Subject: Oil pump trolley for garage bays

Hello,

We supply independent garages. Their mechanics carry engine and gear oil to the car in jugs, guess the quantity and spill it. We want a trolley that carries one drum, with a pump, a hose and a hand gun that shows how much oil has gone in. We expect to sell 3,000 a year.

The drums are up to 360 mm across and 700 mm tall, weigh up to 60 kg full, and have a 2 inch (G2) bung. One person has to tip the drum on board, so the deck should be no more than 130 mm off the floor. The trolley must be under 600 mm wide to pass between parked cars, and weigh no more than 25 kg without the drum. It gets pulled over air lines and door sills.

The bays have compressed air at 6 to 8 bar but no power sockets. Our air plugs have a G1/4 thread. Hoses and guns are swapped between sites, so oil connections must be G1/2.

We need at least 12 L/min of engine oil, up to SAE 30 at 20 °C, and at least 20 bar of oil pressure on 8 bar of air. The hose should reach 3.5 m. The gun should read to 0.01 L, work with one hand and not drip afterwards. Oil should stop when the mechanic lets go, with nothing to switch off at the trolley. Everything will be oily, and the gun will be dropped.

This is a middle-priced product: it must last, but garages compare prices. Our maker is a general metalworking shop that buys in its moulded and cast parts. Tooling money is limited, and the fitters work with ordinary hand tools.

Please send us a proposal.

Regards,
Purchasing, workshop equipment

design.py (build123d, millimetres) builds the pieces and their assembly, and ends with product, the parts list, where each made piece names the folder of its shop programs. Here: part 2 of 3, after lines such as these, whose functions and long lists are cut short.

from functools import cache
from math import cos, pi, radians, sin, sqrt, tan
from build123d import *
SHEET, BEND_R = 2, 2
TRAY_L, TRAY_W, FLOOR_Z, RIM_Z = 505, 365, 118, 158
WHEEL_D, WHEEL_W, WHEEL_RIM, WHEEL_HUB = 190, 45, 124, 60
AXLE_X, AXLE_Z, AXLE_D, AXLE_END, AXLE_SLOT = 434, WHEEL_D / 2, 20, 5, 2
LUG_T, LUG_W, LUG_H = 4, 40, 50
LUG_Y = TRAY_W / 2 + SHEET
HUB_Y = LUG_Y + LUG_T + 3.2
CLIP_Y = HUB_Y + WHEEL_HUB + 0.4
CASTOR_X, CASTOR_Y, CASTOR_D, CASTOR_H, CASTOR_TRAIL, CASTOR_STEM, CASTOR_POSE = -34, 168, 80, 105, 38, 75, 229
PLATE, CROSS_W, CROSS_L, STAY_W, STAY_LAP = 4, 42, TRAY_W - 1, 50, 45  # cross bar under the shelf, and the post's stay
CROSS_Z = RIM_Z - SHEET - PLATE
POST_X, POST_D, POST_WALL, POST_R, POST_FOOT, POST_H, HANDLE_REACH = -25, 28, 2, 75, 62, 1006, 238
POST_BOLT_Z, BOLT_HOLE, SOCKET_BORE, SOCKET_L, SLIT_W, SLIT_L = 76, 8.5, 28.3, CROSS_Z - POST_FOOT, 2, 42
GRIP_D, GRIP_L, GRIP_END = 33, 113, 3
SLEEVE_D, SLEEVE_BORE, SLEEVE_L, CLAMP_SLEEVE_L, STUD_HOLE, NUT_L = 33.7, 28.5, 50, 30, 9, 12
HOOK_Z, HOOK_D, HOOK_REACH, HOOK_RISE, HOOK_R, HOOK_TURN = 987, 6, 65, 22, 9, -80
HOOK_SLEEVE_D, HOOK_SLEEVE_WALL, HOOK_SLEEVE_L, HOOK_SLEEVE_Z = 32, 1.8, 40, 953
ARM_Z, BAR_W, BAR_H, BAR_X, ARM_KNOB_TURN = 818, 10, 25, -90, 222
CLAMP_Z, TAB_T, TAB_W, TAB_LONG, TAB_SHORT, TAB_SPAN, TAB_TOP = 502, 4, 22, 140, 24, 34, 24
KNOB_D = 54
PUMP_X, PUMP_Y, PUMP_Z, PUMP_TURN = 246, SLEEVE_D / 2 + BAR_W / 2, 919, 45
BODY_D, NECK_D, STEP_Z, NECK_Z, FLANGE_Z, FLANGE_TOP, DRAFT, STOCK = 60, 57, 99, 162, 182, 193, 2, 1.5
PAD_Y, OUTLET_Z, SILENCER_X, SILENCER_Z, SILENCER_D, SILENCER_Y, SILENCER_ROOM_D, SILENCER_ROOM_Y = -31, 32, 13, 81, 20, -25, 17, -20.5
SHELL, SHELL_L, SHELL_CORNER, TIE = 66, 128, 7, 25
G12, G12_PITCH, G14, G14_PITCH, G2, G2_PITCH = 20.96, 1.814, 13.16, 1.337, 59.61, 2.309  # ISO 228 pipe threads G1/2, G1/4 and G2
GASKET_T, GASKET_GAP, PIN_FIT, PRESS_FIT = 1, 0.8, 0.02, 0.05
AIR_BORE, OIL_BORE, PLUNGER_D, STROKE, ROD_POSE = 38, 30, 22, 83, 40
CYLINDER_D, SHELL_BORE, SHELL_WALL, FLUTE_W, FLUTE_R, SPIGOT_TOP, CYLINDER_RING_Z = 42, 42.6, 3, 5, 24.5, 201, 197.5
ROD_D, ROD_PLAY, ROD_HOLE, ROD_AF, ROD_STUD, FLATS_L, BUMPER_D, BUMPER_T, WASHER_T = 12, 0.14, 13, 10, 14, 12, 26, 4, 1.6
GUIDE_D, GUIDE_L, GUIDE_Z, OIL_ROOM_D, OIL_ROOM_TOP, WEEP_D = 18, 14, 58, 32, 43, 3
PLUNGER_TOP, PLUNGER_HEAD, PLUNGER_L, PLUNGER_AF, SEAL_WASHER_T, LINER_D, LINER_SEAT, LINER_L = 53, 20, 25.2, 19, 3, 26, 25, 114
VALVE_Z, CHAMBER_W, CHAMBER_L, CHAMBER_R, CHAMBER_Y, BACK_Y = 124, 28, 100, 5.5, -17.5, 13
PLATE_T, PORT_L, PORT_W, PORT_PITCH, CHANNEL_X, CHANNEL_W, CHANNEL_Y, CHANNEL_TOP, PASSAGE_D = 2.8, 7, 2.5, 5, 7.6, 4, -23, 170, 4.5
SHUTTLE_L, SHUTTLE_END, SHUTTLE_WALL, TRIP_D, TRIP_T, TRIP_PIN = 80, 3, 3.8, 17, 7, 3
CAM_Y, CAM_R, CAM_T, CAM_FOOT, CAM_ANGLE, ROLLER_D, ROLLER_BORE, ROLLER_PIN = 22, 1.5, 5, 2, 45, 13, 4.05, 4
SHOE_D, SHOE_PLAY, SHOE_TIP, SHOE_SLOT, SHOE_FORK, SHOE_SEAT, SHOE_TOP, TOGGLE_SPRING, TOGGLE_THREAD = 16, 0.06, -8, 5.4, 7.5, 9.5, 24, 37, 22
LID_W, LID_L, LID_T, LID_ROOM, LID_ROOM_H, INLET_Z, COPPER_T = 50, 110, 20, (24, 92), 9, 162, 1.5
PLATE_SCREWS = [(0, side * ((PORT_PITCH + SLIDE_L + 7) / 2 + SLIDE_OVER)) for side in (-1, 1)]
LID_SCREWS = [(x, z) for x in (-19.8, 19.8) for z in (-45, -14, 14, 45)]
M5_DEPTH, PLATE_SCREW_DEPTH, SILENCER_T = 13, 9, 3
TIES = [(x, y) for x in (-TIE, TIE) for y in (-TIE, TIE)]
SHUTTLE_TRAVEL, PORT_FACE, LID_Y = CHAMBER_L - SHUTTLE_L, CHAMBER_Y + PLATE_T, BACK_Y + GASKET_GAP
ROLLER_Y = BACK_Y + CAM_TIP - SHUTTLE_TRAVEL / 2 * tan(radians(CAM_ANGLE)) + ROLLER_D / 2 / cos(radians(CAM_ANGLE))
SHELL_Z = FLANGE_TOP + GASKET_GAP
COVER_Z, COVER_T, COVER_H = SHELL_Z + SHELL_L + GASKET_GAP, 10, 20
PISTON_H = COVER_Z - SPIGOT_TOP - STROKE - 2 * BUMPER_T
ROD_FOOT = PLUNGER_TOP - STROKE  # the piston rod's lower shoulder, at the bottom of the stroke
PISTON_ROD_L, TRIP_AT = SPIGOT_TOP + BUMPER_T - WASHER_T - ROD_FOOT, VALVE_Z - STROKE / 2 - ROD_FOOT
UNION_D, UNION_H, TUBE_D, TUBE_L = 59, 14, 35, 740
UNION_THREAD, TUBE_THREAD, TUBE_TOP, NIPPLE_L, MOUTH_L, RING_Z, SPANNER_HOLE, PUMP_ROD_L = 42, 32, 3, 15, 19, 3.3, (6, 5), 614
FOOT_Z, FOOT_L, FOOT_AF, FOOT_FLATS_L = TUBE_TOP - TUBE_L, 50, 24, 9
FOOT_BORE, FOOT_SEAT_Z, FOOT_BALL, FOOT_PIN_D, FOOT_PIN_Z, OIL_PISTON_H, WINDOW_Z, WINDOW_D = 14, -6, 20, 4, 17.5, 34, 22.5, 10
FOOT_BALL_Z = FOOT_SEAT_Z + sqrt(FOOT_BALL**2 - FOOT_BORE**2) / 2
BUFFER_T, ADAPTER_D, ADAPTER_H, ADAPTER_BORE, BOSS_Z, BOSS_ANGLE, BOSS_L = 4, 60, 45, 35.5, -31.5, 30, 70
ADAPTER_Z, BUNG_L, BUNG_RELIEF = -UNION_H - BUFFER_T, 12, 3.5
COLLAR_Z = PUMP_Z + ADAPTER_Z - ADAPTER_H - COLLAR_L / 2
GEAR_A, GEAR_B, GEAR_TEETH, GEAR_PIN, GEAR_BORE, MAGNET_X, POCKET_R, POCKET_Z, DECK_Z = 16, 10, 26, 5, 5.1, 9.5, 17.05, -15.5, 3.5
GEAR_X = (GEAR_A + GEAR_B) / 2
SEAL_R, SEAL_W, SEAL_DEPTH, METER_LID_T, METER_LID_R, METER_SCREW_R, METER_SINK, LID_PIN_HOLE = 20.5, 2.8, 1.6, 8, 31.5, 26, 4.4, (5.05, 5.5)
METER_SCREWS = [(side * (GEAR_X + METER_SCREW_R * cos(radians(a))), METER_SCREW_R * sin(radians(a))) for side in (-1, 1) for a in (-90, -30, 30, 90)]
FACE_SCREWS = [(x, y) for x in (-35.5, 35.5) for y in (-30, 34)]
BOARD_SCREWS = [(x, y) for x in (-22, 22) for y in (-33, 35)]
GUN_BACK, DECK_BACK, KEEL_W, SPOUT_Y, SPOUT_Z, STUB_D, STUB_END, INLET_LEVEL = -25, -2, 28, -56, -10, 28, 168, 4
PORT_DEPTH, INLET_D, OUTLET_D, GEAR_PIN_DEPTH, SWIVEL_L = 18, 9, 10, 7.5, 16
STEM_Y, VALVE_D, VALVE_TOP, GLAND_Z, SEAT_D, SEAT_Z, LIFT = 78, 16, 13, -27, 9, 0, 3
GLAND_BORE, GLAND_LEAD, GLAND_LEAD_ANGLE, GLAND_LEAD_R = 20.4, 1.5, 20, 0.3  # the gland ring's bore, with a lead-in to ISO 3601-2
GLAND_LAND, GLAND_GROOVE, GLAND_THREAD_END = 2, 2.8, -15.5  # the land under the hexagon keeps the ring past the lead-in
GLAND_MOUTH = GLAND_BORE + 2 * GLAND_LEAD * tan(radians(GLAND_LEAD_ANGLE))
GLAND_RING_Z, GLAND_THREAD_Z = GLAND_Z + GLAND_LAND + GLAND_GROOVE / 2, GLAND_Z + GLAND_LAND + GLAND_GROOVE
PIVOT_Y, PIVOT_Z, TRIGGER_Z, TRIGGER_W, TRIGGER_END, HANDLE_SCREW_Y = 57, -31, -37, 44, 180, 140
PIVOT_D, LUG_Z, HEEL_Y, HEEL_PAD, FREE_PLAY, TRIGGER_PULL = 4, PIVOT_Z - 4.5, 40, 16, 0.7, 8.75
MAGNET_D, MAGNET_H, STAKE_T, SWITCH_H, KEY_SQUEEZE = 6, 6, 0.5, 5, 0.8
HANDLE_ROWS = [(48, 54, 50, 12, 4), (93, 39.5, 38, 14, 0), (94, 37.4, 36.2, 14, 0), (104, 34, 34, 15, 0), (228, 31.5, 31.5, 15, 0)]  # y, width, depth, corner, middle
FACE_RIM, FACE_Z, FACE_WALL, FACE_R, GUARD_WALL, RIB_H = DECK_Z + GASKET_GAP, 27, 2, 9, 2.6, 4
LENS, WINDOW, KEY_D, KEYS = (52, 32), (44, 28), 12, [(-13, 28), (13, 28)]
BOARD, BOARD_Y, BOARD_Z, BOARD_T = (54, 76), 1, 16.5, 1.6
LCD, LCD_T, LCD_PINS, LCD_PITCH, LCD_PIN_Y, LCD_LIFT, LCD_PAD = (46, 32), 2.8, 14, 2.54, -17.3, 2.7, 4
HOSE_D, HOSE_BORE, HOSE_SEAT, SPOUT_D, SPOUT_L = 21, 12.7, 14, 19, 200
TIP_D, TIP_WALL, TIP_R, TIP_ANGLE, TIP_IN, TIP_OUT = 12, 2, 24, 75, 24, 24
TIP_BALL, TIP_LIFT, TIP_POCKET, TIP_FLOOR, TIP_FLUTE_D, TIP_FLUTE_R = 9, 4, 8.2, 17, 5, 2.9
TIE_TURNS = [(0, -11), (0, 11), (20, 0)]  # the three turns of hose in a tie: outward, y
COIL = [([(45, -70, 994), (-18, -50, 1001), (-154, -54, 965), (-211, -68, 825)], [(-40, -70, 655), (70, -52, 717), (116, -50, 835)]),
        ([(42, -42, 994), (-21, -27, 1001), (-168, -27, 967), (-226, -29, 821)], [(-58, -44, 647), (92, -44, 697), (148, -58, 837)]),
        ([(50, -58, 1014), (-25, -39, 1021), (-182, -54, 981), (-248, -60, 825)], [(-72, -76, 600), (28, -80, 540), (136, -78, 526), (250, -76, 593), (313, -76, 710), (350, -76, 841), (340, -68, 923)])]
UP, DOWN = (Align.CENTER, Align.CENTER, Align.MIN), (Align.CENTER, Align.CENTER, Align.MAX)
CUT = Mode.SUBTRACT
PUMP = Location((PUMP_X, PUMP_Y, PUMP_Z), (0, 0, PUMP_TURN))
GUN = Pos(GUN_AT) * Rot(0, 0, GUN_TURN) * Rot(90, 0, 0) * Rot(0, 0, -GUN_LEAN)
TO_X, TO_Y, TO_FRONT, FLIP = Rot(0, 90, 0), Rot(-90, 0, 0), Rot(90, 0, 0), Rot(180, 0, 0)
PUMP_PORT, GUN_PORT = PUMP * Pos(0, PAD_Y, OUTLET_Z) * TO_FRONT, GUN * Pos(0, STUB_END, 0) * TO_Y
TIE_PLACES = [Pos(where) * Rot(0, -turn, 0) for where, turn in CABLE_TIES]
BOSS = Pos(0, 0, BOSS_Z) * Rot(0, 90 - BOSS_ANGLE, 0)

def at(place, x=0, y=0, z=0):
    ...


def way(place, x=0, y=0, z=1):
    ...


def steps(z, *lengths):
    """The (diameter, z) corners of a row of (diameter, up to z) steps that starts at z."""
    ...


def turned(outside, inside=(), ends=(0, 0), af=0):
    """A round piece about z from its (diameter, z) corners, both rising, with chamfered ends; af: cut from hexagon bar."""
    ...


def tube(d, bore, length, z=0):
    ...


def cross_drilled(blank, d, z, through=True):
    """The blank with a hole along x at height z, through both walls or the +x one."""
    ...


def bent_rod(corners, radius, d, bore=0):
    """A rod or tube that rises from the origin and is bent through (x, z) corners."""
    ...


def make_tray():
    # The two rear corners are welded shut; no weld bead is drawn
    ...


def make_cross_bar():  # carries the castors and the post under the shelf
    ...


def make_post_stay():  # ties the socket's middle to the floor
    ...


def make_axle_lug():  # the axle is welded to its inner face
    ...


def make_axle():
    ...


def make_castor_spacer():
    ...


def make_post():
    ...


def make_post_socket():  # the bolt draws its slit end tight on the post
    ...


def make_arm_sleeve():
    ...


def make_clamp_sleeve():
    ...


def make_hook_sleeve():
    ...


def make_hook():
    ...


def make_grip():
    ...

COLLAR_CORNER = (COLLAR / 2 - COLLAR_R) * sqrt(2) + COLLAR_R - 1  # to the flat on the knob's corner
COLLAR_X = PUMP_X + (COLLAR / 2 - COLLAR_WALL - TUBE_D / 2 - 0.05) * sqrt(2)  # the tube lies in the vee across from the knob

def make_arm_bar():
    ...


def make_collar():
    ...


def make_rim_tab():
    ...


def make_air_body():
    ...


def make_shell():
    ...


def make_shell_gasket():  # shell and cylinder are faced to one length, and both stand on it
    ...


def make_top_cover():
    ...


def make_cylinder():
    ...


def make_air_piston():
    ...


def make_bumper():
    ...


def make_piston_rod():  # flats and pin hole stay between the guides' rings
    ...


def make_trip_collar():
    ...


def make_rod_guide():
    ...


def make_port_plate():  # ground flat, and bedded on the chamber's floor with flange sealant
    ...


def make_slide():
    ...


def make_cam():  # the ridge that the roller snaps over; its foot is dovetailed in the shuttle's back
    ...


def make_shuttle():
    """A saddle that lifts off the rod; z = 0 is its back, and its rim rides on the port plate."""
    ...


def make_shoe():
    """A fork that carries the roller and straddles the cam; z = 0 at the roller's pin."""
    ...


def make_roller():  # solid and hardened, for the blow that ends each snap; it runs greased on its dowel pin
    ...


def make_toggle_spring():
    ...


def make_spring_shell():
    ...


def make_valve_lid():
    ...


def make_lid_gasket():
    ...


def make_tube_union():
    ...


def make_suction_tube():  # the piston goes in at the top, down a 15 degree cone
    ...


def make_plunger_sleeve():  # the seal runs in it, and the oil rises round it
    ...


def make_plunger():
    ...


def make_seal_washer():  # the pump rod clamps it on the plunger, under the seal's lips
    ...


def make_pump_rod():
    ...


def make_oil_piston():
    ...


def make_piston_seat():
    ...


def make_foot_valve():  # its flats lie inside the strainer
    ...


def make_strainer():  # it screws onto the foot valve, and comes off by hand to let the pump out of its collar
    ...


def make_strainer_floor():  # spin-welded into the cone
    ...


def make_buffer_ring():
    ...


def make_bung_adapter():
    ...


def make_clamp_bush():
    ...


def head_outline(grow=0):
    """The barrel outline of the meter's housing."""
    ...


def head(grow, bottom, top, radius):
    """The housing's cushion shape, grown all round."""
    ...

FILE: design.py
@cache
def gun_casting():
    """Gravity die casting, parted on z = 0, with stock on the deck and in the gears' pockets."""
    with BuildPart() as body:
        extrude(head_outline(), amount=DECK_Z + 1, taper=DRAFT)
        extrude(head_outline(), amount=DECK_BACK)
        with BuildSketch():
            RectangleRounded(74, 54, 12)
        extrude(amount=GUN_BACK, taper=DRAFT)
        with BuildSketch():  # bosses for the lid's screws
            with Locations(METER_SCREWS):
                Circle(4.8)
        extrude(amount=-13, taper=DRAFT)
        with BuildSketch() as keel:  # carries the passage from the valve to the spout
            with Locations((0, (SPOUT_Y + STEM_Y) / 2)):
                Rectangle(KEEL_W + 2, STEM_Y - SPOUT_Y)
            with Locations((0, STEM_Y)):
                Circle(KEEL_W / 2 + 1)
            with GridLocations(2 * GEAR_X, 0, 2, 1):  # bosses for the gears' pins
                Circle(7)
        extrude(amount=GLAND_Z - 1, taper=DRAFT)
        extrude(keel.sketch, amount=DECK_Z, taper=DRAFT)
        with BuildSketch():
            with Locations((0, STEM_Y)):
                Circle(12.5)
        extrude(amount=VALVE_TOP + 4, taper=DRAFT)
        fillet(body.edges().sort_by(Axis.Z)[-1], 4)
        with BuildSketch():  # lug for the trigger's pin
            with Locations((0, PIVOT_Y)):
                RectangleRounded(TRIGGER_W - 6, 10, 1.5)
        extrude(amount=LUG_Z, taper=DRAFT / 2)
        with Locations(Pos(0, STEM_Y, 0) * TO_Y):
            add(turned([(STUB_D - 7, 0), (STUB_D, 10), (STUB_D, STUB_END - STEM_Y - 0.2), (G12 - 4, STUB_END - STEM_Y)]))
        with Locations((-GEAR_X, 0, POCKET_Z + STOCK), (GEAR_X, 0, POCKET_Z + STOCK)):
            Cone(POCKET_R - STOCK - 1, POCKET_R - STOCK, DECK_Z - POCKET_Z, align=UP, mode=CUT)
    return body.part


VALVE_BORE = [(GLAND_MOUTH, GLAND_Z), *steps(GLAND_Z + GLAND_LEAD, (GLAND_BORE, GLAND_THREAD_Z), (20, -13), (18.5, -5)), (VALVE_D + 1, -5), *steps(-4.1, (VALVE_D, VALVE_TOP))]


def make_gun_body():
    with BuildPart() as body:
        add(gun_casting())
        with Locations((0, 0, DECK_Z)):
            Box(120, 110, 5, align=UP, mode=CUT)
        with BuildSketch(Plane.XY.offset(DECK_Z)):
            with GridLocations(2 * GEAR_X, 0, 2, 1):
                Circle(POCKET_R)
        extrude(amount=POCKET_Z - DECK_Z, mode=CUT)
        with BuildSketch(Plane.XY.offset(DECK_Z)):
            SlotCenterToCenter(2 * GEAR_X, 2 * SEAL_R + SEAL_W)
            SlotCenterToCenter(2 * GEAR_X, 2 * SEAL_R - SEAL_W, mode=CUT)
        extrude(amount=-SEAL_DEPTH, mode=CUT)
        with Locations((-GEAR_X, 0, POCKET_Z), (GEAR_X, 0, POCKET_Z)):
            Hole((GEAR_PIN - PIN_FIT) / 2, GEAR_PIN_DEPTH)
        with Locations([(x, y, DECK_Z) for x, y in METER_SCREWS]):
            Hole(2, 12)
        with Locations([(x, y, DECK_Z) for x, y in FACE_SCREWS]):
            Hole(1.6, 8)
        with Locations((0, STEM_Y, 0)):
            add(turned(VALVE_BORE), mode=CUT)
        with Locations((0, STEM_Y, GLAND_Z)):  # spot face
            Cylinder(KEEL_W / 2 + 0.5, 2, align=DOWN, mode=CUT)
        lead_in = body.faces().filter_by(GeomType.CONE).sort_by_distance((0, STEM_Y, GLAND_Z))[0]
        fillet(lead_in.edges().filter_by(GeomType.CIRCLE), GLAND_LEAD_R)
        with Locations((0, HEEL_Y + 1, GLAND_Z)):
            Cylinder(HEEL_PAD / 2, 2, align=DOWN, mode=CUT)
        with Locations(Pos(0, SPOUT_Y, SPOUT_Z) * TO_FRONT):  # G1/2 outlet
            CounterBoreHole(OUTLET_D / 2, G12 / 2, PORT_DEPTH, STEM_Y - SPOUT_Y)
        with Locations(Pos(0, STUB_END, 0) * TO_Y):  # G1/2 inlet
            Hole(G12 / 2, PORT_DEPTH)
            with Locations((0, -INLET_LEVEL, 0)):
                Hole(INLET_D / 2, STUB_END - STEM_Y)
        with Locations(Pos(0, PIVOT_Y, PIVOT_Z) * TO_X):
            Hole((PIVOT_D - PIN_FIT) / 2, TRIGGER_W)
        with Locations(Pos(0, HANDLE_SCREW_Y, -STUB_D / 2) * FLIP):
            Hole(2, 10)
    return body.part


def gear_outline(thin):
    """Teeth spaced evenly along the pitch curve of a pair of equal oval gears."""
    radius = lambda a: 2 * GEAR_A * GEAR_B / (GEAR_A + GEAR_B - (GEAR_A - GEAR_B) * cos(2 * a))
    pitch = Edge.make_spline([Vector(cos(k * pi / 36), sin(k * pi / 36)) * radius(k * pi / 36) for k in range(72)], periodic=True)
    flank = [(0.85 - thin, -1.1 - thin), (0.72 - thin, 0), (0.32 - thin, 0.9 - thin)]  # half thickness, height
    tooth = [(-u, v) for u, v in flank] + flank[::-1]
    places = [(pitch @ (k / GEAR_TEETH), pitch % (k / GEAR_TEETH)) for k in range(GEAR_TEETH)]
    return Face(Wire.make_polygon([p + t * u + t.cross(Vector(0, 0, 1)) * v for p, t in places for u, v in tooth]))


GEAR_H = DECK_Z - POCKET_Z - 0.2
MAGNETS = [(x, 0, GEAR_H / 2) for x in (-MAGNET_X, MAGNET_X)]


@cache
def gear_moulding():
    with BuildPart() as gear:
        for end in (-GEAR_H / 2, GEAR_H / 2):
            loft([gear_outline(0), Pos(0, 0, end) * gear_outline(0.1)], ruled=True)
        with BuildSketch():
            Circle(GEAR_BORE / 2 - 0.2)
            with GridLocations(10.4, 8.4, 2, 2):
                Circle(1.5)
            with Locations((0, -5.8), (0, 5.8), (-MAGNET_X, 0), (MAGNET_X, 0)):
                Circle(1.5)
        extrude(amount=GEAR_H / 2, both=True, taper=-0.8, mode=CUT)
        with Locations(MAGNETS):
            Cone(MAGNET_D / 2 - 0.04, MAGNET_D / 2 + 0.03, MAGNET_H + STAKE_T, align=DOWN, mode=CUT)
    return gear.part


def reamed_gear():
    return gear_moulding() - Cylinder(GEAR_BORE / 2, GEAR_H)


def make_oval_gear():
    blank = reamed_gear()
    with BuildPart() as gear:
        add(blank)
        with Locations(MAGNETS):  # a hot ring punch stakes a lip over each magnet
            add(tube(MAGNET_D + 0.2, MAGNET_D - 0.8, STAKE_T, -STAKE_T))
            add(tube(MAGNET_D + 2, MAGNET_D + 1, 0.3, -0.3), mode=CUT)
    return gear.part


def make_meter_lid():
    with BuildPart() as lid:
        with BuildSketch():
            SlotCenterToCenter(2 * GEAR_X, 2 * METER_LID_R)
        extrude(amount=METER_LID_T)
        with Locations([(x, y, METER_LID_T) for x, y in METER_SCREWS]):
            CounterBoreHole(2.25, 4, METER_SINK)
        with GridLocations(2 * GEAR_X, 0, 2, 1):  # it holds the far ends of the gears' pins
            Cylinder(LID_PIN_HOLE[0] / 2, LID_PIN_HOLE[1], align=UP, mode=CUT)
    return lid.part


def make_gland():
    outside = steps(GLAND_Z - 4, (27.8, GLAND_Z), (GLAND_BORE - 0.1, GLAND_Z + GLAND_LAND), (17.6, GLAND_THREAD_Z), (20, GLAND_THREAD_END),
                    (13, -5), (VALVE_D - 0.1, -4), (13.6, -1.8), (VALVE_D - 0.1, SEAT_Z))
    return cross_drilled(turned(outside, steps(GLAND_Z - 4, (SEAT_D, GLAND_Z - 1), (11.3, GLAND_Z + 1.2), (SEAT_D, SEAT_Z)), ends=(0, 0.3), af=24), 7, SPOUT_Z - 1)


def make_stem():
    d = SEAT_D - 0.08  # the cone shuts on the gland's mouth; the land below runs in the gland's O-ring
    return turned([*steps(TRIGGER_Z + FREE_PLAY, (d, -18), (4.5, SEAT_Z - 2.25)), *steps(SEAT_Z + 1.5, (12, SEAT_Z + 2.5), (8, VALVE_TOP - LIFT))], ends=(1, 0.5))


def make_stem_spring():
    return tube(11, 8.8, VALVE_TOP - SEAT_Z - 2.5)


def make_trigger():
    half = TRIGGER_W / 2
    with BuildPart() as trigger:
        with BuildSketch(Plane.XY.offset(TRIGGER_Z)) as outline:
            Polygon((-half, HEEL_Y), (half, HEEL_Y), (half, 104), (11, 118), (11, TRIGGER_END), (-11, TRIGGER_END), (-11, 118), (-half, 104), align=None)
            fillet(outline.vertices().filter_by(lambda v: v.Y > 60), 9)
        extrude(amount=-3.5, taper=3)
        fillet(trigger.faces().sort_by(Axis.Z)[0].edges(), 1.5)
        extrude(outline.sketch, amount=11, taper=1)
        with BuildSketch(Plane.XY.offset(TRIGGER_Z)):
            offset(outline.sketch, amount=-2.8, kind=Kind.INTERSECTION)
            with Locations((0, HEEL_Y)):
                Rectangle(TRIGGER_W - 5.6, 10)
        extrude(amount=11, taper=-1, mode=CUT)
        with BuildSketch(Plane.YZ):  # the cheeks fall away toward the finger end
            Polygon((100, TRIGGER_Z + 11), (122, TRIGGER_Z + 5), (TRIGGER_END + 1, TRIGGER_Z + 1), (TRIGGER_END + 1, TRIGGER_Z + 11), align=None)
        extrude(amount=half, both=True, mode=CUT)
        with BuildSketch(Plane.XY.offset(TRIGGER_Z)):  # heel that stops it on the body's pad
            with Locations((0, HEEL_Y + 1.25)):
                Rectangle(12, 2.5)
        extrude(amount=GLAND_Z - TRIGGER_Z, taper=1)
        with Locations(Pos(0, PIVOT_Y, PIVOT_Z) * TO_X):
            Hole(PIVOT_D / 2 + 0.1, TRIGGER_W)
        with Locations((0, HANDLE_SCREW_Y, TRIGGER_Z)):  # a hexagon key reaches the handle's screw
            Cone(1.9, 2, 3.5, align=DOWN, mode=CUT)
    return trigger.part


def handle_form(rows):
    with BuildPart() as form:
        for y, wide, deep, corner, z in rows:
            with BuildSketch(Plane((0, y, z), x_dir=(1, 0, 0), z_dir=(0, -1, 0))):
                RectangleRounded(wide, deep, corner)
        loft(ruled=True)
    return form.part


HANDLE_ROOM = [(48, 50, 46, 10, 4), (96, 33, 32, 12, 0), (104, 29.6, 29.6, 13, 0), (228, 27.2, 27.2, 13, 0)]


def make_handle():
    with BuildPart() as handle:
        add(handle_form(HANDLE_ROWS))
        add(handle_form(HANDLE_ROOM), mode=CUT)
        with BuildSketch(Plane.XY.offset(-2)):  # slot for the valve and the trigger's lug
            Polygon((-20, 40), (20, 40), (19.5, 66), (15.5, 95), (-15.5, 95), (-19.5, 66), align=None)
        extrude(amount=-30, mode=CUT)
        with Locations(Pos(0, HANDLE_SCREW_Y, -STUB_D / 2) * FLIP):
            Hole(2.25, 4)
    return handle.part

def make_face_cover():
    inside, board = FACE_Z - FACE_WALL, BOARD_Z + BOARD_T
    glass = board + LCD_LIFT + LCD_T
    with BuildPart() as cover:
        add(head(0, FACE_RIM, FACE_Z, FACE_R))
        add(head(-FACE_WALL, FACE_RIM, inside, FACE_R - FACE_WALL), mode=CUT)
        with BuildSketch(Plane.XY.offset(FACE_RIM)):  # posts for the threaded inserts
            with Locations(FACE_SCREWS):
                Circle(4.5)
        add(extrude(amount=FACE_Z - FACE_RIM, taper=-0.6, mode=Mode.PRIVATE) & head(-1, FACE_RIM, FACE_Z - 1, FACE_R - 1))
        with Locations([(x, y, FACE_RIM) for x, y in FACE_SCREWS]):
            add(turned([*steps(0, (4, 6)), (3.6, 6), (3.2, 19)]), mode=CUT)
        with BuildSketch(Plane.XY.offset(board)):  # bosses for the board
            with Locations(BOARD_SCREWS):
                Circle(3)
        extrude(amount=inside + 0.5 - board, taper=-1)
        with Locations([Pos(x, y, board) * FLIP for x, y in BOARD_SCREWS]):
            Cylinder(1.15, inside - board, align=DOWN, mode=CUT)
        with BuildSketch(Plane.XY.offset(glass)):  # frame that the display's pads press it against
            RectangleRounded(WINDOW[0] + 3, WINDOW[1] + 3, 2)
            RectangleRounded(*WINDOW, 1, mode=CUT)
        extrude(amount=inside - glass)
        with BuildSketch(Plane.XY.offset(FACE_Z - 1)):
            RectangleRounded(LENS[0] + 0.3, LENS[1] + 0.3, 1.5)
        extrude(amount=1, mode=CUT)
        with BuildSketch(Plane.XY.offset(inside)):
            RectangleRounded(*WINDOW, 1)
            with Locations(KEYS):
                Circle(KEY_D / 2 + 0.25)
        extrude(amount=FACE_WALL, mode=CUT)
    return cover.part


def make_lens():
    with BuildPart() as lens:
        with BuildSketch():
            RectangleRounded(*LENS, 1.5)
        extrude(amount=1.5)
    return lens.part


def make_face_gasket():
    with BuildPart() as gasket:
        with BuildSketch():
            add(head_outline(-0.2))
            add(head_outline(-3.3), mode=CUT)
            with Locations(FACE_SCREWS):
                Circle(4.8)
                Circle(1.6, mode=CUT)
        extrude(amount=GASKET_T / 2, both=True)
    return gasket.part


def make_display_pad():
    with BuildPart() as pad:
        Box(LCD_PAD, WINDOW[1], LCD_PAD)
    return pad.part

def make_key():
    """A rubber boot over the switch; z = 0 on the board. Its skirt seals under the cover, and its thin crown gives."""
    skirt, top = FACE_Z - FACE_WALL + KEY_SQUEEZE - BOARD_Z - BOARD_T, FACE_Z + 0.5 - BOARD_Z - BOARD_T
    hollow = [(12.6, 0), (12.4, 6), (10, 6), (9.8, top - 0.8), (4.2, top - 0.8), (4, SWITCH_H), (0, SWITCH_H), (0, top)]
    with BuildPart() as key:
        add(turned([(KEY_D + 4, 0), (KEY_D + 3.8, skirt), (KEY_D, skirt), (KEY_D - 0.1, top)], hollow))
        fillet(key.edges().sort_by(Axis.Z)[-1], 0.6)
    return key.part


def guard_window():
    with BuildSketch() as window:
        with BuildLine():
            Line((29, 39), (-29, 39))
            ThreePointArc((-29, 39), (-32, 12), (-26, -17))
            ThreePointArc((-26, -17), (0, -32), (26, -17))
            ThreePointArc((26, -17), (32, 12), (29, 39))
        make_face()
        fillet(window.vertices().group_by(Axis.Y)[-1], 3)
    return window.sketch


def make_guard():
    back = GUN_BACK + 5
    with BuildPart() as guard:
        with BuildSketch(Plane.XY.offset(back)):
            for turn in (*range(-40, 41, 10), *range(140, 221, 10), *range(240, 301, 10)):
                Rectangle(70, 3, rotation=turn, align=(Align.MIN, Align.CENTER))
        extrude(amount=FACE_Z - back + GUARD_WALL)
        add(head(GUARD_WALL + RIB_H, back, FACE_Z + GUARD_WALL - 0.5, 16), mode=Mode.INTERSECT)
        add(head(GUARD_WALL + 0.4, back, FACE_Z + GUARD_WALL, FACE_R + GUARD_WALL))
        add(head(0.1, DECK_BACK, FACE_Z, FACE_R), mode=CUT)
        with BuildSketch(Plane.XY.offset(back)):  # the skirt hooks behind the deck
            add(head_outline(0.5))
        extrude(amount=DECK_BACK - back, taper=4, mode=CUT)
        with BuildSketch(Plane.XY.offset(FACE_Z)):
            add(guard_window())
        extrude(amount=GUARD_WALL, mode=CUT)
        with Locations((0, 0, DECK_Z + 0.3)):  # notches for the keel
            Box(KEEL_W + 3, 130, 40, align=DOWN, mode=CUT)
    return guard.part


def make_board():
    with BuildPart() as board:
        with BuildSketch():
            with Locations((0, BOARD_Y)):
                RectangleRounded(*BOARD, 5)
            with Locations(BOARD_SCREWS):
                Circle(1.6, mode=CUT)
            with Locations((0, LCD_PIN_Y)), GridLocations(LCD_PITCH, 0, LCD_PINS, 1):
                Circle(0.5, mode=CUT)
        extrude(amount=BOARD_T)
    return board.part


TIP_CORNER = TIP_IN + TIP_R * tan(radians(TIP_ANGLE / 2))
TIP_END = Pos(0, 0, TIP_CORNER) * Rot(0, TIP_ANGLE, 0) * Pos(0, 0, TIP_CORNER - TIP_IN + TIP_OUT)


def make_tip_tube():
    return bent_rod([(0, TIP_CORNER), (TIP_END.position.X, TIP_END.position.Z)], TIP_R, TIP_D, TIP_D - 2 * TIP_WALL)


TIP_BALL_Z = sqrt(TIP_BALL**2 - (TIP_D - 2 * TIP_WALL) ** 2) / 2
TIP_STOP = TIP_BALL_Z + TIP_LIFT + sqrt(TIP_BALL**2 - TIP_POCKET**2) / 2
TIP_FLUTES = [Rot(0, 0, turn) * Pos(TIP_FLUTE_R, 0, TIP_STOP) for turn in range(0, 360, 90)]


def nozzle_blank():
    return turned([(18, -8), (18, 10), (12, 20), (12, 22)], steps(-8, (TIP_D, 3), (11, TIP_STOP), (TIP_POCKET, TIP_FLOOR), (6.5, 22)), ends=(0.5, 0.5))


def make_nozzle():
    """z = 0 at the tube's end; a sprung ball on that end stops drips."""
    with BuildPart() as nozzle:
        add(nozzle_blank())
        with Locations(TIP_FLUTES):  # the lifted ball stops on the ribs between them, and the oil passes it
            Cylinder(TIP_FLUTE_D / 2, TIP_FLOOR - TIP_STOP, align=UP, mode=CUT)
    return nozzle.part


def make_tip_spring():
    return tube(8, 6.4, 13.8 - TIP_BALL_Z)


# ---------------------------------------------------------------- bought parts
def screw(d, length, head_d, head_h, socket, crown=0.4):
    with BuildPart() as piece:
        add(turned(steps(-length, (d, 0), (head_d, head_h)), ends=(0.12 * d, crown)))
        with BuildSketch(Plane.XY.offset(head_h)):
            RegularPolygon(socket / 2, 6, major_radius=False)
        extrude(amount=-head_h * 0.55, mode=CUT)
    return piece.part


def bolt(d, length, af, head_h):
    return turned(steps(-length, (d, 0), (af * 1.16, head_h)), ends=(0.6, 1), af=af)


def nut(d, af, height):
    return turned(steps(0, (af * 1.16, height)), steps(0, (d, height)), (0.6, 0.6), af)


def lock_nut(d, af, height, top):
    return turned([(af * 1.16, 0), (af * 1.16, height), (af * 0.94, height), (af * 0.8, top)], steps(0, (d, top)), ends=(0.9, 0), af=af)


def o_ring(bore, cord):
    return Torus((bore + cord) / 2, cord / 2)


def circlip(groove, t, width):
    """A ring on its groove's floor with two plier lugs; the width is negative in a bore."""
    r = groove / 2
    with BuildPart() as clip:
        with BuildSketch():
            Circle(max(r, r + width))
            Circle(min(r, r + width), mode=CUT)
            with PolarLocations(r + 0.9 * width, 2, 60, 120):
                Circle(0.85 * abs(width))
                Circle(1, mode=CUT)
            Rectangle(3.6, groove, align=(Align.CENTER, Align.MIN), mode=CUT)
        extrude(amount=t)
    return clip.part


def make_wheel_centre():
    with BuildPart() as centre:  # two pressed steel dishes, riveted together round the hub
        dish = [(17, 30), (18, 29), (18, 14), (21, 10), (28, 9), (31, 2), (48, 2), (53, 6), (56, 17), (59, 20), (WHEEL_RIM / 2, 19), (WHEEL_RIM / 2, 17), (58, 17), (55, 4)]
        with BuildSketch(Plane.XZ):
            Polygon((AXLE_D / 2 + 0.15, 0), (AXLE_D / 2 + 0.15, WHEEL_HUB / 2), *dish, (55, 0), align=None)
            mirror(about=Plane.XZ)
        revolve(axis=Axis.Z)
        with PolarLocations(40, 6):
            Cylinder(3.5, 7)
        with PolarLocations(41, 3, 30):
            Hole(2.5, 5)
    return centre.part


def make_wheel_tyre():
    shoulder = WHEEL_D / 2 - 2
    with BuildPart() as tyre:
        with BuildSketch(Plane.XZ) as section:
            Polygon((55, 0), (55, 4), (58, 17), (WHEEL_RIM / 2, 17), (WHEEL_RIM / 2, 19), (68, WHEEL_W / 2), (shoulder, WHEEL_W / 2 - 1), (WHEEL_D / 2, 5), (WHEEL_D / 2, 0), align=None)
            fillet(section.vertices().filter_by(lambda v: abs(v.X - shoulder) < 1), 10)
            with Locations((shoulder - 15, WHEEL_W / 2), (shoulder - 11, WHEEL_W / 2 - 0.3)):
                Circle(1, mode=CUT)
            mirror(about=Plane.XZ)
        revolve(axis=Axis.Z)
    return tyre.part


CASTOR_AXLE = Pos(CASTOR_TRAIL, 0, CASTOR_D / 2 - CASTOR_H) * TO_FRONT


def make_castor_head():
    return turned([*steps(-10, (19, -8), (14.2, -5)), (44, -5), (44, -3), (36, 0), *steps(0, (10, CASTOR_STEM))], ends=(0, 1))


def make_castor_fork():
    with BuildPart() as fork:
        with BuildSketch(Plane.XZ):
            Polygon((-20, -12), (CASTOR_TRAIL + 12, -12), (CASTOR_TRAIL + 10, -67), (CASTOR_TRAIL + 4, -74), (CASTOR_TRAIL - 5, -72), align=None)
        extrude(amount=17, both=True)
        with Locations((0, 0, -14.5)):
            Box(120, 29, 70, align=DOWN, mode=CUT)
        with Locations((0, 0, -5.2)):
            Cylinder(24, 9.3, align=DOWN)
        add(turned(steps(-20, (30, -7.7), (14.4, 0))), mode=CUT)
        with Locations(CASTOR_AXLE):
            add(turned(steps(-20, (12, -17), (8, 17), (12, 20)), ends=(1.5, 1.5)))
    return fork.part


def make_castor_wheel():
    return turned(steps(-14.3, (18, -6), (48, 6), (18, 14.3)), steps(-14.3, (8.2, 14.3))) + tube(54, 48, 22, -11)


def make_castor_tyre():
    with BuildPart() as tyre:
        add(tube(CASTOR_D, 54, 24, -12))
        fillet(tyre.edges().filter_by(GeomType.CIRCLE).group_by(SortBy.RADIUS)[-1], 7)
    return tyre.part


def star_knob(lobes, scallop, hub):
    with BuildPart() as knob:
        with BuildSketch(Plane.XY.offset(21)) as star:
            Circle(KNOB_D / 2)
            with PolarLocations(KNOB_D / 2 + scallop * 0.55, lobes):
                Circle(scallop, mode=CUT)
            fillet(star.vertices(), 4.5)
        extrude(amount=15)
        fillet(knob.faces().filter_by(Axis.Z).edges(), 3)
        add(turned([(11, 0), (hub, 5), (hub + 1, 21)]))
        Cylinder(4, 18, align=UP, mode=CUT)
    return knob.part


def stud(length):
    return turned(steps(-length, (8, 18)))


def hose_end(af, flats, ferrule_d, hose_d, bore, length):
    """A crimped end with a parallel G1/2 thread, set with pipe sealant; z = 0 is its shoulder."""
    start = flats + 4
    with BuildPart() as end:
        add(turned(steps(-12, (G12, 0), (af * 1.16, flats), (ferrule_d - 6, start), (ferrule_d, start + length)), steps(-12, (bore - 2, start + length)), ends=(1, 0.5), af=af))
        add(tube(ferrule_d, ferrule_d - 2, length, start))
        add(tube(hose_d + 0.05, bore - 0.05, length, start + 2), mode=CUT)
    return end.part


def make_swivel_body():
    """The turning half of a live swivel, with a G1/2 male thread; z = 0 is its shoulder."""
    return turned(steps(-12, (G12, 0), (25.5, 8), (21, SWIVEL_L + 6)), steps(-12, (HOSE_BORE - 2, 4), (15.1, SWIVEL_L + 6)), ends=(1, 0.5), af=22)


def make_swivel_tail():
    seat = SWIVEL_L + HOSE_SEAT
    return turned(steps(4.1, (15, SWIVEL_L + 6.1), (19, seat - 2), (25, seat + 28)), steps(4.1, (HOSE_BORE - 2, seat + 28))) - tube(HOSE_D + 0.05, HOSE_BORE - 0.05, 28, seat)


def make_inlet_screen():
    with BuildPart() as screen:
        with BuildSketch():
            for turn in (0, 90):
                with Locations(Rot(0, 0, turn)), GridLocations(3, 0, 6, 1):
                    Rectangle(0.3, 20)
            Circle(9, mode=Mode.INTERSECT)
        extrude(amount=0.3)
        add(tube(18.8, 16.8, PORT_DEPTH - 12))  # the swivel's nose clamps its rim
    return screen.part


def make_hose():
    seat = SWIVEL_L + HOSE_SEAT
    start, end = at(GUN_PORT, z=seat + 30), at(PUMP_PORT, z=HOSE_SEAT + 29)
    points = [start, *[p for knot, turn in zip(TIE_TURNS, COIL) for tie, half in zip(TIE_PLACES, turn) for p in (at(tie, *knot), *half)], end]
    coil = Edge.make_spline([Vector(p) for p in points], [Vector(way(GUN_PORT)), Vector(way(PUMP_PORT, z=-1))], scale=False)
    path = Wire([Edge.make_line(at(GUN_PORT, z=seat), start), *[coil.trim(k / 16, (k + 1) / 16) for k in range(16)], Edge.make_line(end, at(PUMP_PORT, z=HOSE_SEAT))])
    with BuildPart() as hose:
        with BuildSketch(Plane(GUN_PORT).offset(seat)):
            Circle(HOSE_D / 2)
            Circle(HOSE_BORE / 2, mode=CUT)
        sweep(path=path)
    return hose.part


def make_cable_tie():
    with BuildPart() as tie:
        with BuildSketch() as loop:
            Polygon(*TIE_TURNS, align=None)
            inside = offset(amount=HOSE_D / 2 + 0.3)
            offset(amount=1.2)
            add(inside, mode=CUT)
        extrude(amount=1.8, both=True)
        with Locations((-HOSE_D / 2 - 3, 0, 0)):
            Box(4, 6, 6)
    return tie.part


def make_meter_seal():
    path = SlotCenterToCenter(2 * GEAR_X, 2 * SEAL_R).wire()
    with BuildPart() as seal:
        with BuildSketch(Plane.YZ):
            with Locations((SEAL_R, 0)):
                Circle(1)
        sweep(path=path)
    return seal.part


def make_rod_seal():
    return turned([(PLUNGER_D - 0.4, 0), (PLUNGER_D + 0.6, 4), (21, 5), (19, 5), (18, 2.8)], [(14.4, 0), (13.4, 4), (15, 5), (17, 5)])


def make_collar_pin():
    return turned(steps(-8, (TRIP_PIN, 8)), steps(-8, (TRIP_PIN - 1.2, 8)), ends=(0.2, 0.2)) - Box(0.36, TRIP_PIN, 16, align=(Align.CENTER, Align.MIN, Align.CENTER))


def make_display():
    with BuildPart() as glass:
        Box(*LCD, LCD_T, align=UP)
        with Locations((0, LCD_PIN_Y, 1.3)), GridLocations(LCD_PITCH, 0, LCD_PINS, 1):
            Box(0.5, 0.3, 8.3, align=DOWN)
            Box(1.5, 0.3, 1.3 + LCD_LIFT, align=DOWN)
            Box(0.5, 2, 0.5, align=(Align.CENTER, Align.MIN, Align.MAX))
    return glass.part


def make_switch_body():
    with BuildPart() as body:
        Box(6, 6, 3.5, align=UP)
        with Locations((0, 0, 3.5)):
            Hole(1.85, 1.05)
        with GridLocations(0, 4.5, 1, 2):
            Box(9, 0.7, 0.3, align=UP)
    return body.part


if __name__ == "__main__":
    post, hook = Pos(POST_X, 0, 0), Pos(POST_X, 0, HOOK_Z) * Rot(0, 0, HOOK_TURN) * TO_X
    sides = [Pos(AXLE_X, 0, AXLE_Z) * turn for turn in (TO_FRONT, TO_Y * Rot(0, 0, 180))]
    wheels = [side * Pos(0, 0, HUB_Y + WHEEL_HUB / 2) for side in sides]
    corners = [Pos(CASTOR_X, y, 0) for y in (-CASTOR_Y, CASTOR_Y)]
    castors = [corner * Pos(0, 0, CASTOR_H) * Rot(0, 0, turn) for corner, turn in zip(corners, (CASTOR_POSE, 0))]
    post_bolt, grip = post * Pos(0, 0, POST_BOLT_Z) * TO_X, post * Pos(GRIP_L - GRIP_END - HANDLE_REACH, 0, POST_FOOT + POST_H) * Rot(0, -90, 0)
    arm, clamp, collar = post * Pos(0, 0, ARM_Z) * Rot(0, 0, ARM_KNOB_TURN), post * Pos(0, 0, CLAMP_Z) * Rot(0, 0, 180), Pos(COLLAR_X, PUMP_Y, COLLAR_Z)
    adapter = PUMP * Pos(0, 0, ADAPTER_Z)
    post_knobs = [place * TO_X * Pos(0, 0, POST_D / 2 + 25) for place in (arm, clamp)]
    collar_knob = Pos(PUMP_X + TUBE_D / 2 + 60, PUMP_Y, COLLAR_Z) * TO_X
    bung_knob = adapter * BOSS * Pos(0, 0, (TUBE_D / 2 + 4 * sin(radians(BOSS_ANGLE))) / cos(radians(BOSS_ANGLE)) + 60)
    pump = lambda z: PUMP * Pos(0, 0, z)
    valve = lambda y, x=0, z=0: PUMP * Pos(x, y, VALVE_Z + z) * Rot(90, 0, 0)  # z toward the front
    back = lambda y, x=0, z=0: PUMP * Pos(x, y, VALVE_Z + z) * TO_Y
    silencers = [PUMP * Pos(x, SILENCER_Y, SILENCER_Z) * TO_FRONT for x in (-SILENCER_X, SILENCER_X)]
    guides, roller = (GUIDE_Z, SPIGOT_TOP - GUIDE_L), back(ROLLER_Y) * TO_X
    shuttle, spring_y = back(BACK_Y, 0, -SHUTTLE_TRAVEL / 2), ROLLER_Y + SHOE_SEAT
    rod_z, piston_z = ROD_FOOT + ROD_POSE, SPIGOT_TOP + BUMPER_T + ROD_POSE
    trip, pump_rod_z = pump(rod_z + TRIP_AT) * Rot(0, 0, 90), rod_z - PLUNGER_L - SEAL_WASHER_T
    oil_z = pump_rod_z - PUMP_ROD_L - OIL_PISTON_H
    gun = lambda x=0, y=0, z=0: GUN * Pos(x, y, z)
    gears = [gun(x, 0, (DECK_Z + POCKET_Z) / 2) * Rot(0, 0, turn) for x, turn in ((-GEAR_X, 0), (GEAR_X, 90))]
    board_top, pivot = BOARD_Z + BOARD_T, gun(0, PIVOT_Y, PIVOT_Z) * TO_X
    spout = gun(0, SPOUT_Y, SPOUT_Z) * TO_FRONT
    tip = spout * Pos(0, 0, SPOUT_L + 26) * Rot(0, 0, -90)
    nozzle = tip * TIP_END
    cap_m5, cap_m4, clip20, washer = screw(5, 30, 8.5, 5, 4), screw(4, 12, 7, 4, 3), circlip(21, 1, -2.3), tube(16, 8.4, WASHER_T)
    button_m4, knob = screw(4, 8, 7.6, 2.2, 2.5, 1.6), star_knob(8, 6, 17)
    assembly = Compound(children=[
        make_tray(),  # Tray-1

        Pos(0, 0, CROSS_Z) * make_cross_bar(),  # Cross bar-1
        post * Pos(0, 0, FLOOR_Z - SHEET - PLATE) * make_post_stay(),  # Post stay-1
        *[side * Pos(0, 0, LUG_Y) * make_axle_lug() for side in sides],  # Axle lug
        sides[0] * make_axle(),  # Axle-1
        *[side * Pos(0, 0, LUG_Y + LUG_T) * tube(37, 21, 3) for side in sides],  # Wheel washer
        *[wheel * make_wheel_centre() for wheel in wheels],  # Wheel centre
        *[wheel * make_wheel_tyre() for wheel in wheels],  # Wheel tyre
        *[side * Pos(0, 0, CLIP_Y + 0.05) * circlip(19, 1.2, 2.8) for side in sides],  # Wheel circlip
        *[castor * make_castor_head() for castor in castors],  # Castor head
        *[castor * make_castor_fork() for castor in castors],  # Castor fork
        *[castor * CASTOR_AXLE * make_castor_wheel() for castor in castors],  # Castor wheel
        *[castor * CASTOR_AXLE * make_castor_tyre() for castor in castors],  # Castor tyre
        *[corner * Pos(0, 0, CASTOR_H) * make_castor_spacer() for corner in corners],  # Castor spacer
        *[corner * Pos(0, 0, RIM_Z) * tube(20, 10.5, 2) for corner in corners],  # Castor washer
        *[corner * Pos(0, 0, RIM_Z + 2) * lock_nut(10, 16, 8.4, 11.4) for corner in corners],  # Castor nut
        post * Pos(0, 0, POST_FOOT) * make_post_socket(),  # Post socket-1
        post * Pos(0, 0, POST_FOOT) * make_post(),  # Post-1
        post_bolt * Pos(0, 0, SLEEVE_D / 2) * bolt(8, 45, 13, 5.3),  # Post bolt-1

        post_bolt * FLIP * Pos(0, 0, SLEEVE_D / 2) * lock_nut(8, 13, 6.8, 9.2),  # Lock nut-1
        grip * make_grip(),  # Grip-1
        post * Pos(0, 0, HOOK_SLEEVE_Z) * make_hook_sleeve(),  # Hook sleeve-1
        hook * Pos(0, 0, HOOK_SLEEVE_D / 2) * make_hook(),  # Hook-1
        arm * make_arm_sleeve(),  # Arm sleeve-1
        Pos(BAR_X, PUMP_Y, ARM_Z) * make_arm_bar(),  # Arm bar-1
        collar * Rot(0, 0, -45) * make_collar(),  # Collar-1
        clamp * make_clamp_sleeve(),  # Clamp sleeve-1
        post * Pos(SLEEVE_D / 2, 0, CLAMP_Z + TAB_TOP) * make_rim_tab(),  # Rim tab-1
        *[place * TO_X * Pos(0, 0, r) * nut(8, 13, NUT_L)
          for place, r in ((arm, sqrt(SLEEVE_D**2 - 8**2) / 2 + 0.5), (clamp, sqrt(SLEEVE_D**2 - 8**2) / 2 + 0.5), (collar, COLLAR_CORNER))],  # Weld nut
        *[place * knob for place in post_knobs],  # Post knob
        *[place * stud(25) for place in post_knobs],  # Post knob stud
        collar_knob * knob,  # Collar knob-1
        collar_knob * stud(60),  # Collar knob stud-1
        bung_knob * star_knob(6, 9, 21),  # Bung knob-1
        bung_knob * stud(60),  # Bung knob stud-1
        PUMP * make_air_body(),  # Air body-1
        *[pump(z) * make_rod_guide() for z in guides],  # Rod guide
        *[pump(z + GUIDE_L / 2) * o_ring(11.5, 2) for z in guides],  # Guide ring
        *[place * Cylinder(SILENCER_D / 2 - 0.05, SILENCER_T, align=UP) for place in silencers],  # Silencer
        *[place * Pos(0, 0, SILENCER_T + 0.05) * Rot(0, 0, turn) * clip20 for place, turn in zip(silencers, (180, 0))],  # Bore circlip
        back(CHAMBER_Y) * make_port_plate(),  # Port plate-1
        *[back(PORT_FACE, x, z) * screw(4, 8, 7, 4, 3) for x, z in PLATE_SCREWS],  # Plate screw
        back(PORT_FACE, 0, -PORT_PITCH / 2) * make_slide(),  # Slide-1
        shuttle * make_shuttle(),  # Shuttle-1
        shuttle * Plane.YZ.location * make_cam(),  # Cam-1
        valve(BACK_Y + GASKET_GAP / 2) * make_lid_gasket(),  # Lid gasket-1
        valve(LID_Y + LID_T) * make_valve_lid(),  # Valve lid-1
        *[back(LID_Y + LID_T, x, z) * cap_m5 for x, z in LID_SCREWS],  # Lid screw
        back(ROLLER_Y) * make_shoe(),  # Shoe-1
        roller * make_roller(),  # Roller-1
        roller * turned(steps(-6, (ROLLER_PIN, 6)), ends=(0.4, 0.4)),  # Roller pin-1
        back(spring_y) * make_toggle_spring(),  # Toggle spring-1
        back(LID_Y + LID_T) * tube(27, TOGGLE_THREAD + 0.2, COPPER_T),  # Copper ring-1
        back(LID_Y + LID_ROOM_H) * make_spring_shell(),  # Spring shell-1
        back(LID_Y + LID_T, 0, INLET_Z - VALVE_Z) * turned(steps(-8, (G14, 0), (19.7, 7), (12, 14), (9, 18), (12, 21), (10, 27)), steps(-8, (7.2, 27)), (0.8, 0.8), 17),  # Air coupling-1
        trip * make_trip_collar(),  # Trip collar-1
        trip * TO_X * make_collar_pin(),  # Collar pin-1
        pump(rod_z) * Rot(0, 0, 90) * make_piston_rod(),  # Piston rod-1
        pump(piston_z) * make_air_piston(),  # Air piston-1
        pump(piston_z + PISTON_H / 2) * o_ring(32.5, 3),  # Air piston ring-1
        *[pump(z) * make_bumper() for z in (piston_z - BUMPER_T, piston_z + PISTON_H)],  # Bumper
        *[pump(z) * washer for z in (piston_z - WASHER_T, piston_z + PISTON_H)],  # Piston washer
        pump(piston_z + PISTON_H + WASHER_T) * lock_nut(8, 13, 6.8, 9.2),  # Lock nut-2
        pump(CYLINDER_RING_Z) * o_ring(35, 1.5),  # Cylinder ring-1
        pump(SHELL_Z) * make_cylinder(),  # Cylinder-1
        *[pump(z - GASKET_GAP / 2) * make_shell_gasket() for z in (SHELL_Z, COVER_Z)],  # Shell gasket
        pump(SHELL_Z) * make_shell(),  # Shell-1
        pump(COVER_Z) * make_top_cover(),  # Top cover-1
        *[PUMP * Pos(x, y, COVER_Z + COVER_T + 7.5) * turned(steps(-157, (5, 0)), ends=(0.6, 0.6)) for x, y in TIES],  # Tie rod
        *[PUMP * Pos(x, y, COVER_Z + COVER_T) * Rot(0, 0, 15 * x * y / TIE**2) * lock_nut(5, 8, 4.7, 6.2) for x, y in TIES],  # Tie nut
        PUMP * Rot(0, 0, 42) * make_tube_union(),  # Tube union-1
        pump(RING_Z) * o_ring(39, 1.8),  # Union ring-1
        pump(FOOT_Z + RING_Z) * o_ring(29, 1.8),  # Tube ring-1
        pump(FOOT_Z) * make_suction_tube(),  # Suction tube-1
        PUMP * make_plunger_sleeve(),  # Plunger sleeve-1
        pump(rod_z) * make_plunger(),  # Plunger-1
        pump(rod_z - PLUNGER_HEAD) * FLIP * make_rod_seal(),  # Rod seal-1
        pump(pump_rod_z) * make_seal_washer(),  # Seal washer-1
        pump(pump_rod_z) * make_pump_rod(),  # Pump rod-1
        pump(oil_z) * make_oil_piston(),  # Oil piston-1
        pump(oil_z + 7.7) * o_ring(25.5, 2.5),  # Oil piston ring-1
        pump(oil_z) * make_piston_seat(),  # Piston seat-1
        pump(oil_z + 10 + sqrt(7.5**2 - 6**2)) * Sphere(7.5),  # Piston ball-1
        pump(FOOT_Z) * make_foot_valve(),  # Foot valve-1
        pump(FOOT_Z + FOOT_BALL_Z) * Sphere(FOOT_BALL / 2),  # Foot ball-1
        pump(FOOT_Z + FOOT_PIN_Z) * TO_X * Pos(0, 0, -14) * turned(steps(0, (FOOT_PIN_D, 28)), ends=(0.4, 0.4)),  # Foot pin-1
        pump(FLOOR_Z - PUMP_Z) * make_strainer(),  # Strainer-1
        pump(FLOOR_Z - PUMP_Z) * make_strainer_floor(),  # Strainer floor-1
        adapter * make_buffer_ring(),  # Buffer ring-1
        adapter * make_bung_adapter(),  # Bung adapter-1
        adapter * BOSS * Pos(0, 0, BOSS_L) * make_clamp_bush(),  # Clamp bush-1
        GUN * make_gun_body(),  # Gun body-1
        *[gun(x, 0, DECK_Z + 4.5) * turned(steps(-30, (GEAR_PIN, 0)), ends=(0.5, 0.5)) for x in (-GEAR_X, GEAR_X)],  # Gear pin
        *[place * make_oval_gear() for place in gears],  # Oval gear
        *[place * Pos(x, y, z - STAKE_T - MAGNET_H) * Cylinder(MAGNET_D / 2, MAGNET_H, align=UP) for place in gears for x, y, z in MAGNETS],  # Magnet
        gun(z=DECK_Z - SEAL_DEPTH / 2) * make_meter_seal(),  # Meter seal-1
        gun(z=DECK_Z) * make_meter_lid(),  # Meter lid-1
        *[gun(x, y, DECK_Z + METER_LID_T - METER_SINK) * cap_m4 for x, y in METER_SCREWS],  # Meter screw
        gun(0, STEM_Y) * Rot(0, 0, 90) * make_gland(),  # Gland-1
        gun(0, STEM_Y, GLAND_RING_Z) * o_ring(17, 1.8),  # Gland ring-1
        gun(0, STEM_Y, -2.9) * o_ring(13.5, 1.5),  # Nose ring-1
        gun(0, STEM_Y) * make_stem(),  # Stem-1
        gun(0, STEM_Y, GLAND_Z + 0.1) * o_ring(8.5, 1.5),  # Stem ring-1
        gun(0, STEM_Y, SEAT_Z + 2.5) * make_stem_spring(),  # Stem spring-1
        GUN * make_trigger(),  # Trigger-1
        pivot * Pos(0, 0, -22.5) * turned(steps(0, (4, 45)), ends=(0.4, 0.4)),  # Trigger pin-1
        GUN * make_handle(),  # Handle-1
        gun(0, HANDLE_SCREW_Y, -16.68) * FLIP * button_m4,  # Handle screw-1
        gun(z=BOARD_Z) * make_board(),  # Board-1
        *[gun(x, y, BOARD_Z) * FLIP * screw(2.9, 8, 5.5, 2.4, 2, 1) for x, y in BOARD_SCREWS],  # Board screw
        *[gun(side * (LCD[0] - LCD_PAD) / 2, 0, board_top + LCD_LIFT / 2) * make_display_pad() for side in (-1, 1)],  # Display pad
        gun(z=board_top + LCD_LIFT) * make_display(),  # Display-1
        *[gun(x, y, board_top) * make_switch_body() for x, y in KEYS],  # Switch body
        *[gun(x, y, board_top + SWITCH_H) * Cylinder(1.75, 2.3, align=DOWN) for x, y in KEYS],  # Switch button
        *[gun(x, y, board_top) * make_key() for x, y in KEYS],  # Key
        gun(z=DECK_Z + GASKET_GAP / 2) * make_face_gasket(),  # Face gasket-1
        *[gun(x, y, FACE_RIM) * FLIP * tube(4, 3, 6, -6) for x, y in FACE_SCREWS],  # Face insert
        GUN * make_face_cover(),  # Face cover-1
        gun(z=FACE_Z - 1) * make_lens(),  # Lens-1
        *[gun(x, y, DECK_BACK) * FLIP * screw(3, 12, 5.6, 2.4, 2, 1) for x, y in FACE_SCREWS],  # Face screw
        GUN * make_guard(),  # Guard-1
        spout * (hose_end(24, 22, SPOUT_D + 2, SPOUT_D - 1, 10, 34) - tube(30, 20, 3, 7)),  # Spout end-1
        spout * tube(SPOUT_D - 1, 10, SPOUT_L - 6, 28),  # Spout hose-1
        tip * (turned(steps(-34, (SPOUT_D + 2, 4), (SPOUT_D - 1, 10)), steps(-34, (8, 0), (TIP_D, 10))) - tube(SPOUT_D - 0.95, 9.95, 30, -34)),  # Spout ferrule-1
        tip * make_tip_tube(),  # Tip tube-1
        nozzle * make_nozzle(),  # Nozzle-1

        nozzle * Pos(0, 0, TIP_BALL_Z) * Sphere(TIP_BALL / 2),  # Tip ball-1
        nozzle * Pos(0, 0, TIP_BALL_Z + 3.2) * make_tip_spring(),  # Tip spring-1
        gun(0, STUB_END - PORT_DEPTH) * TO_Y * make_inlet_screen(),  # Inlet screen-1
        GUN_PORT * make_swivel_body(),  # Swivel body-1
        GUN_PORT * make_swivel_tail(),  # Swivel tail-1
        PUMP_PORT * hose_end(22, 8, 25, HOSE_D, HOSE_BORE, 30),  # Hose end-1
        make_hose(),  # Hose-1
        *[place * make_cable_tie() for place in TIE_PLACES],  # Cable tie
    ])

    YELLOW_ZINC, SILVER, NITRILE = "#a8995c steel", "#c9cbcb paint", "rubber NBR"

    def thread(d, pitch, start, end, male=False):
        ends = [z if isinstance(z, tuple) else (0, 0, z) for z in (start, end)]
        return {"male": male, "d": d, "pitch": pitch, "from": ends[0], "to": ends[1]}

    def made(material, finish, *names, **more):
        return {name: {"folder": name.lower().replace(" ", "_"), "material": material, "finish": finish, **more} for name in names}

    def bought(what, material, finish, **more):
        return {"bought": what, "material": material, "finish": finish, **more}

    def joint(name, kind, on, place, span=None, **more):
        return {"name": name, "type": kind, "on": on, "moves": name, "at": at(place), "axis": way(place), **({"range": span} if span else {}), **more}

    def knob_joint(name, on, place, turns):
        return joint(name, "screw", on, place, [0, 360 * turns], pitch=1.25, comes_out=True)

    def copies(name, count):
        return [f"{name}-{k + 1}" for k in range(count)]

    def put(names, place=Pos(), travel=60, x=0, y=0, z=1, **more):
        return {"put": [names] if isinstance(names, str) else names, "from": way(place, x, y, z), "travel": travel, **more}

    def group(name, first, *rest):
        return {"group": name, "steps": [{"put": [first] if isinstance(first, str) else first}, *rest]}

    wheel_name, castor_name = "solid rubber wheel 190 x 45 on a pressed steel centre, bore 20, 170 kg", "swivel castor 80 x 24, threaded stem M10 x 75, 60 kg"
    hose_name, spout_name = "hydraulic hose assembly EN 853 1SN DN13, G1/2 male, 4 m, 160 bar", "spout hose assembly DN10 with crimped ends, 250 mm, 180 bar"
    switch_name, swivel_name = "SMD push switch, 6 square, 5 high, 3.5 N, 12 V 50 mA", "live swivel hose end DN13, G1/2 male, 200 bar"
    rings = {"Guide ring": "11.5x2", "Air piston ring": "32.5x3", "Cylinder ring": "35x1.5", "Union ring": "39x1.8", "Tube ring": "29x1.8", "Oil piston ring": "25.5x2.5",
             "Gland ring": "17x1.8", "Nose ring": "13.5x1.5", "Stem ring": "8.5x1.5"}

    standard = {"Wheel washer": "ISO7089 M20", "Castor washer": "ISO7089 M10", "Castor nut": "ISO7040 M10", "Post bolt": "ISO4017 M8x45",
                "Lock nut": "ISO7040 M8", "Plate screw": "ISO4762 M4x8", "Handle screw": "ISO7380 M4x8", "Lid screw": "ISO4762 M5x30", "Piston washer": "ISO7089 M8",
                "Tie rod": "ROD M5x157", "Tie nut": "ISO7040 M5", "Piston ball": "BALL 15", "Foot ball": "BALL 20", "Tip ball": "BALL 9",
                "Trigger pin": "ISO2338 4x45", "Magnet": "MAGNET 6x6", "Meter screw": "ISO4762 M4x12", "Board screw": "TAPPING 2.9x8", "Face screw": "ISO7045 M3x12", "Face insert": "INSERT M3x6"}
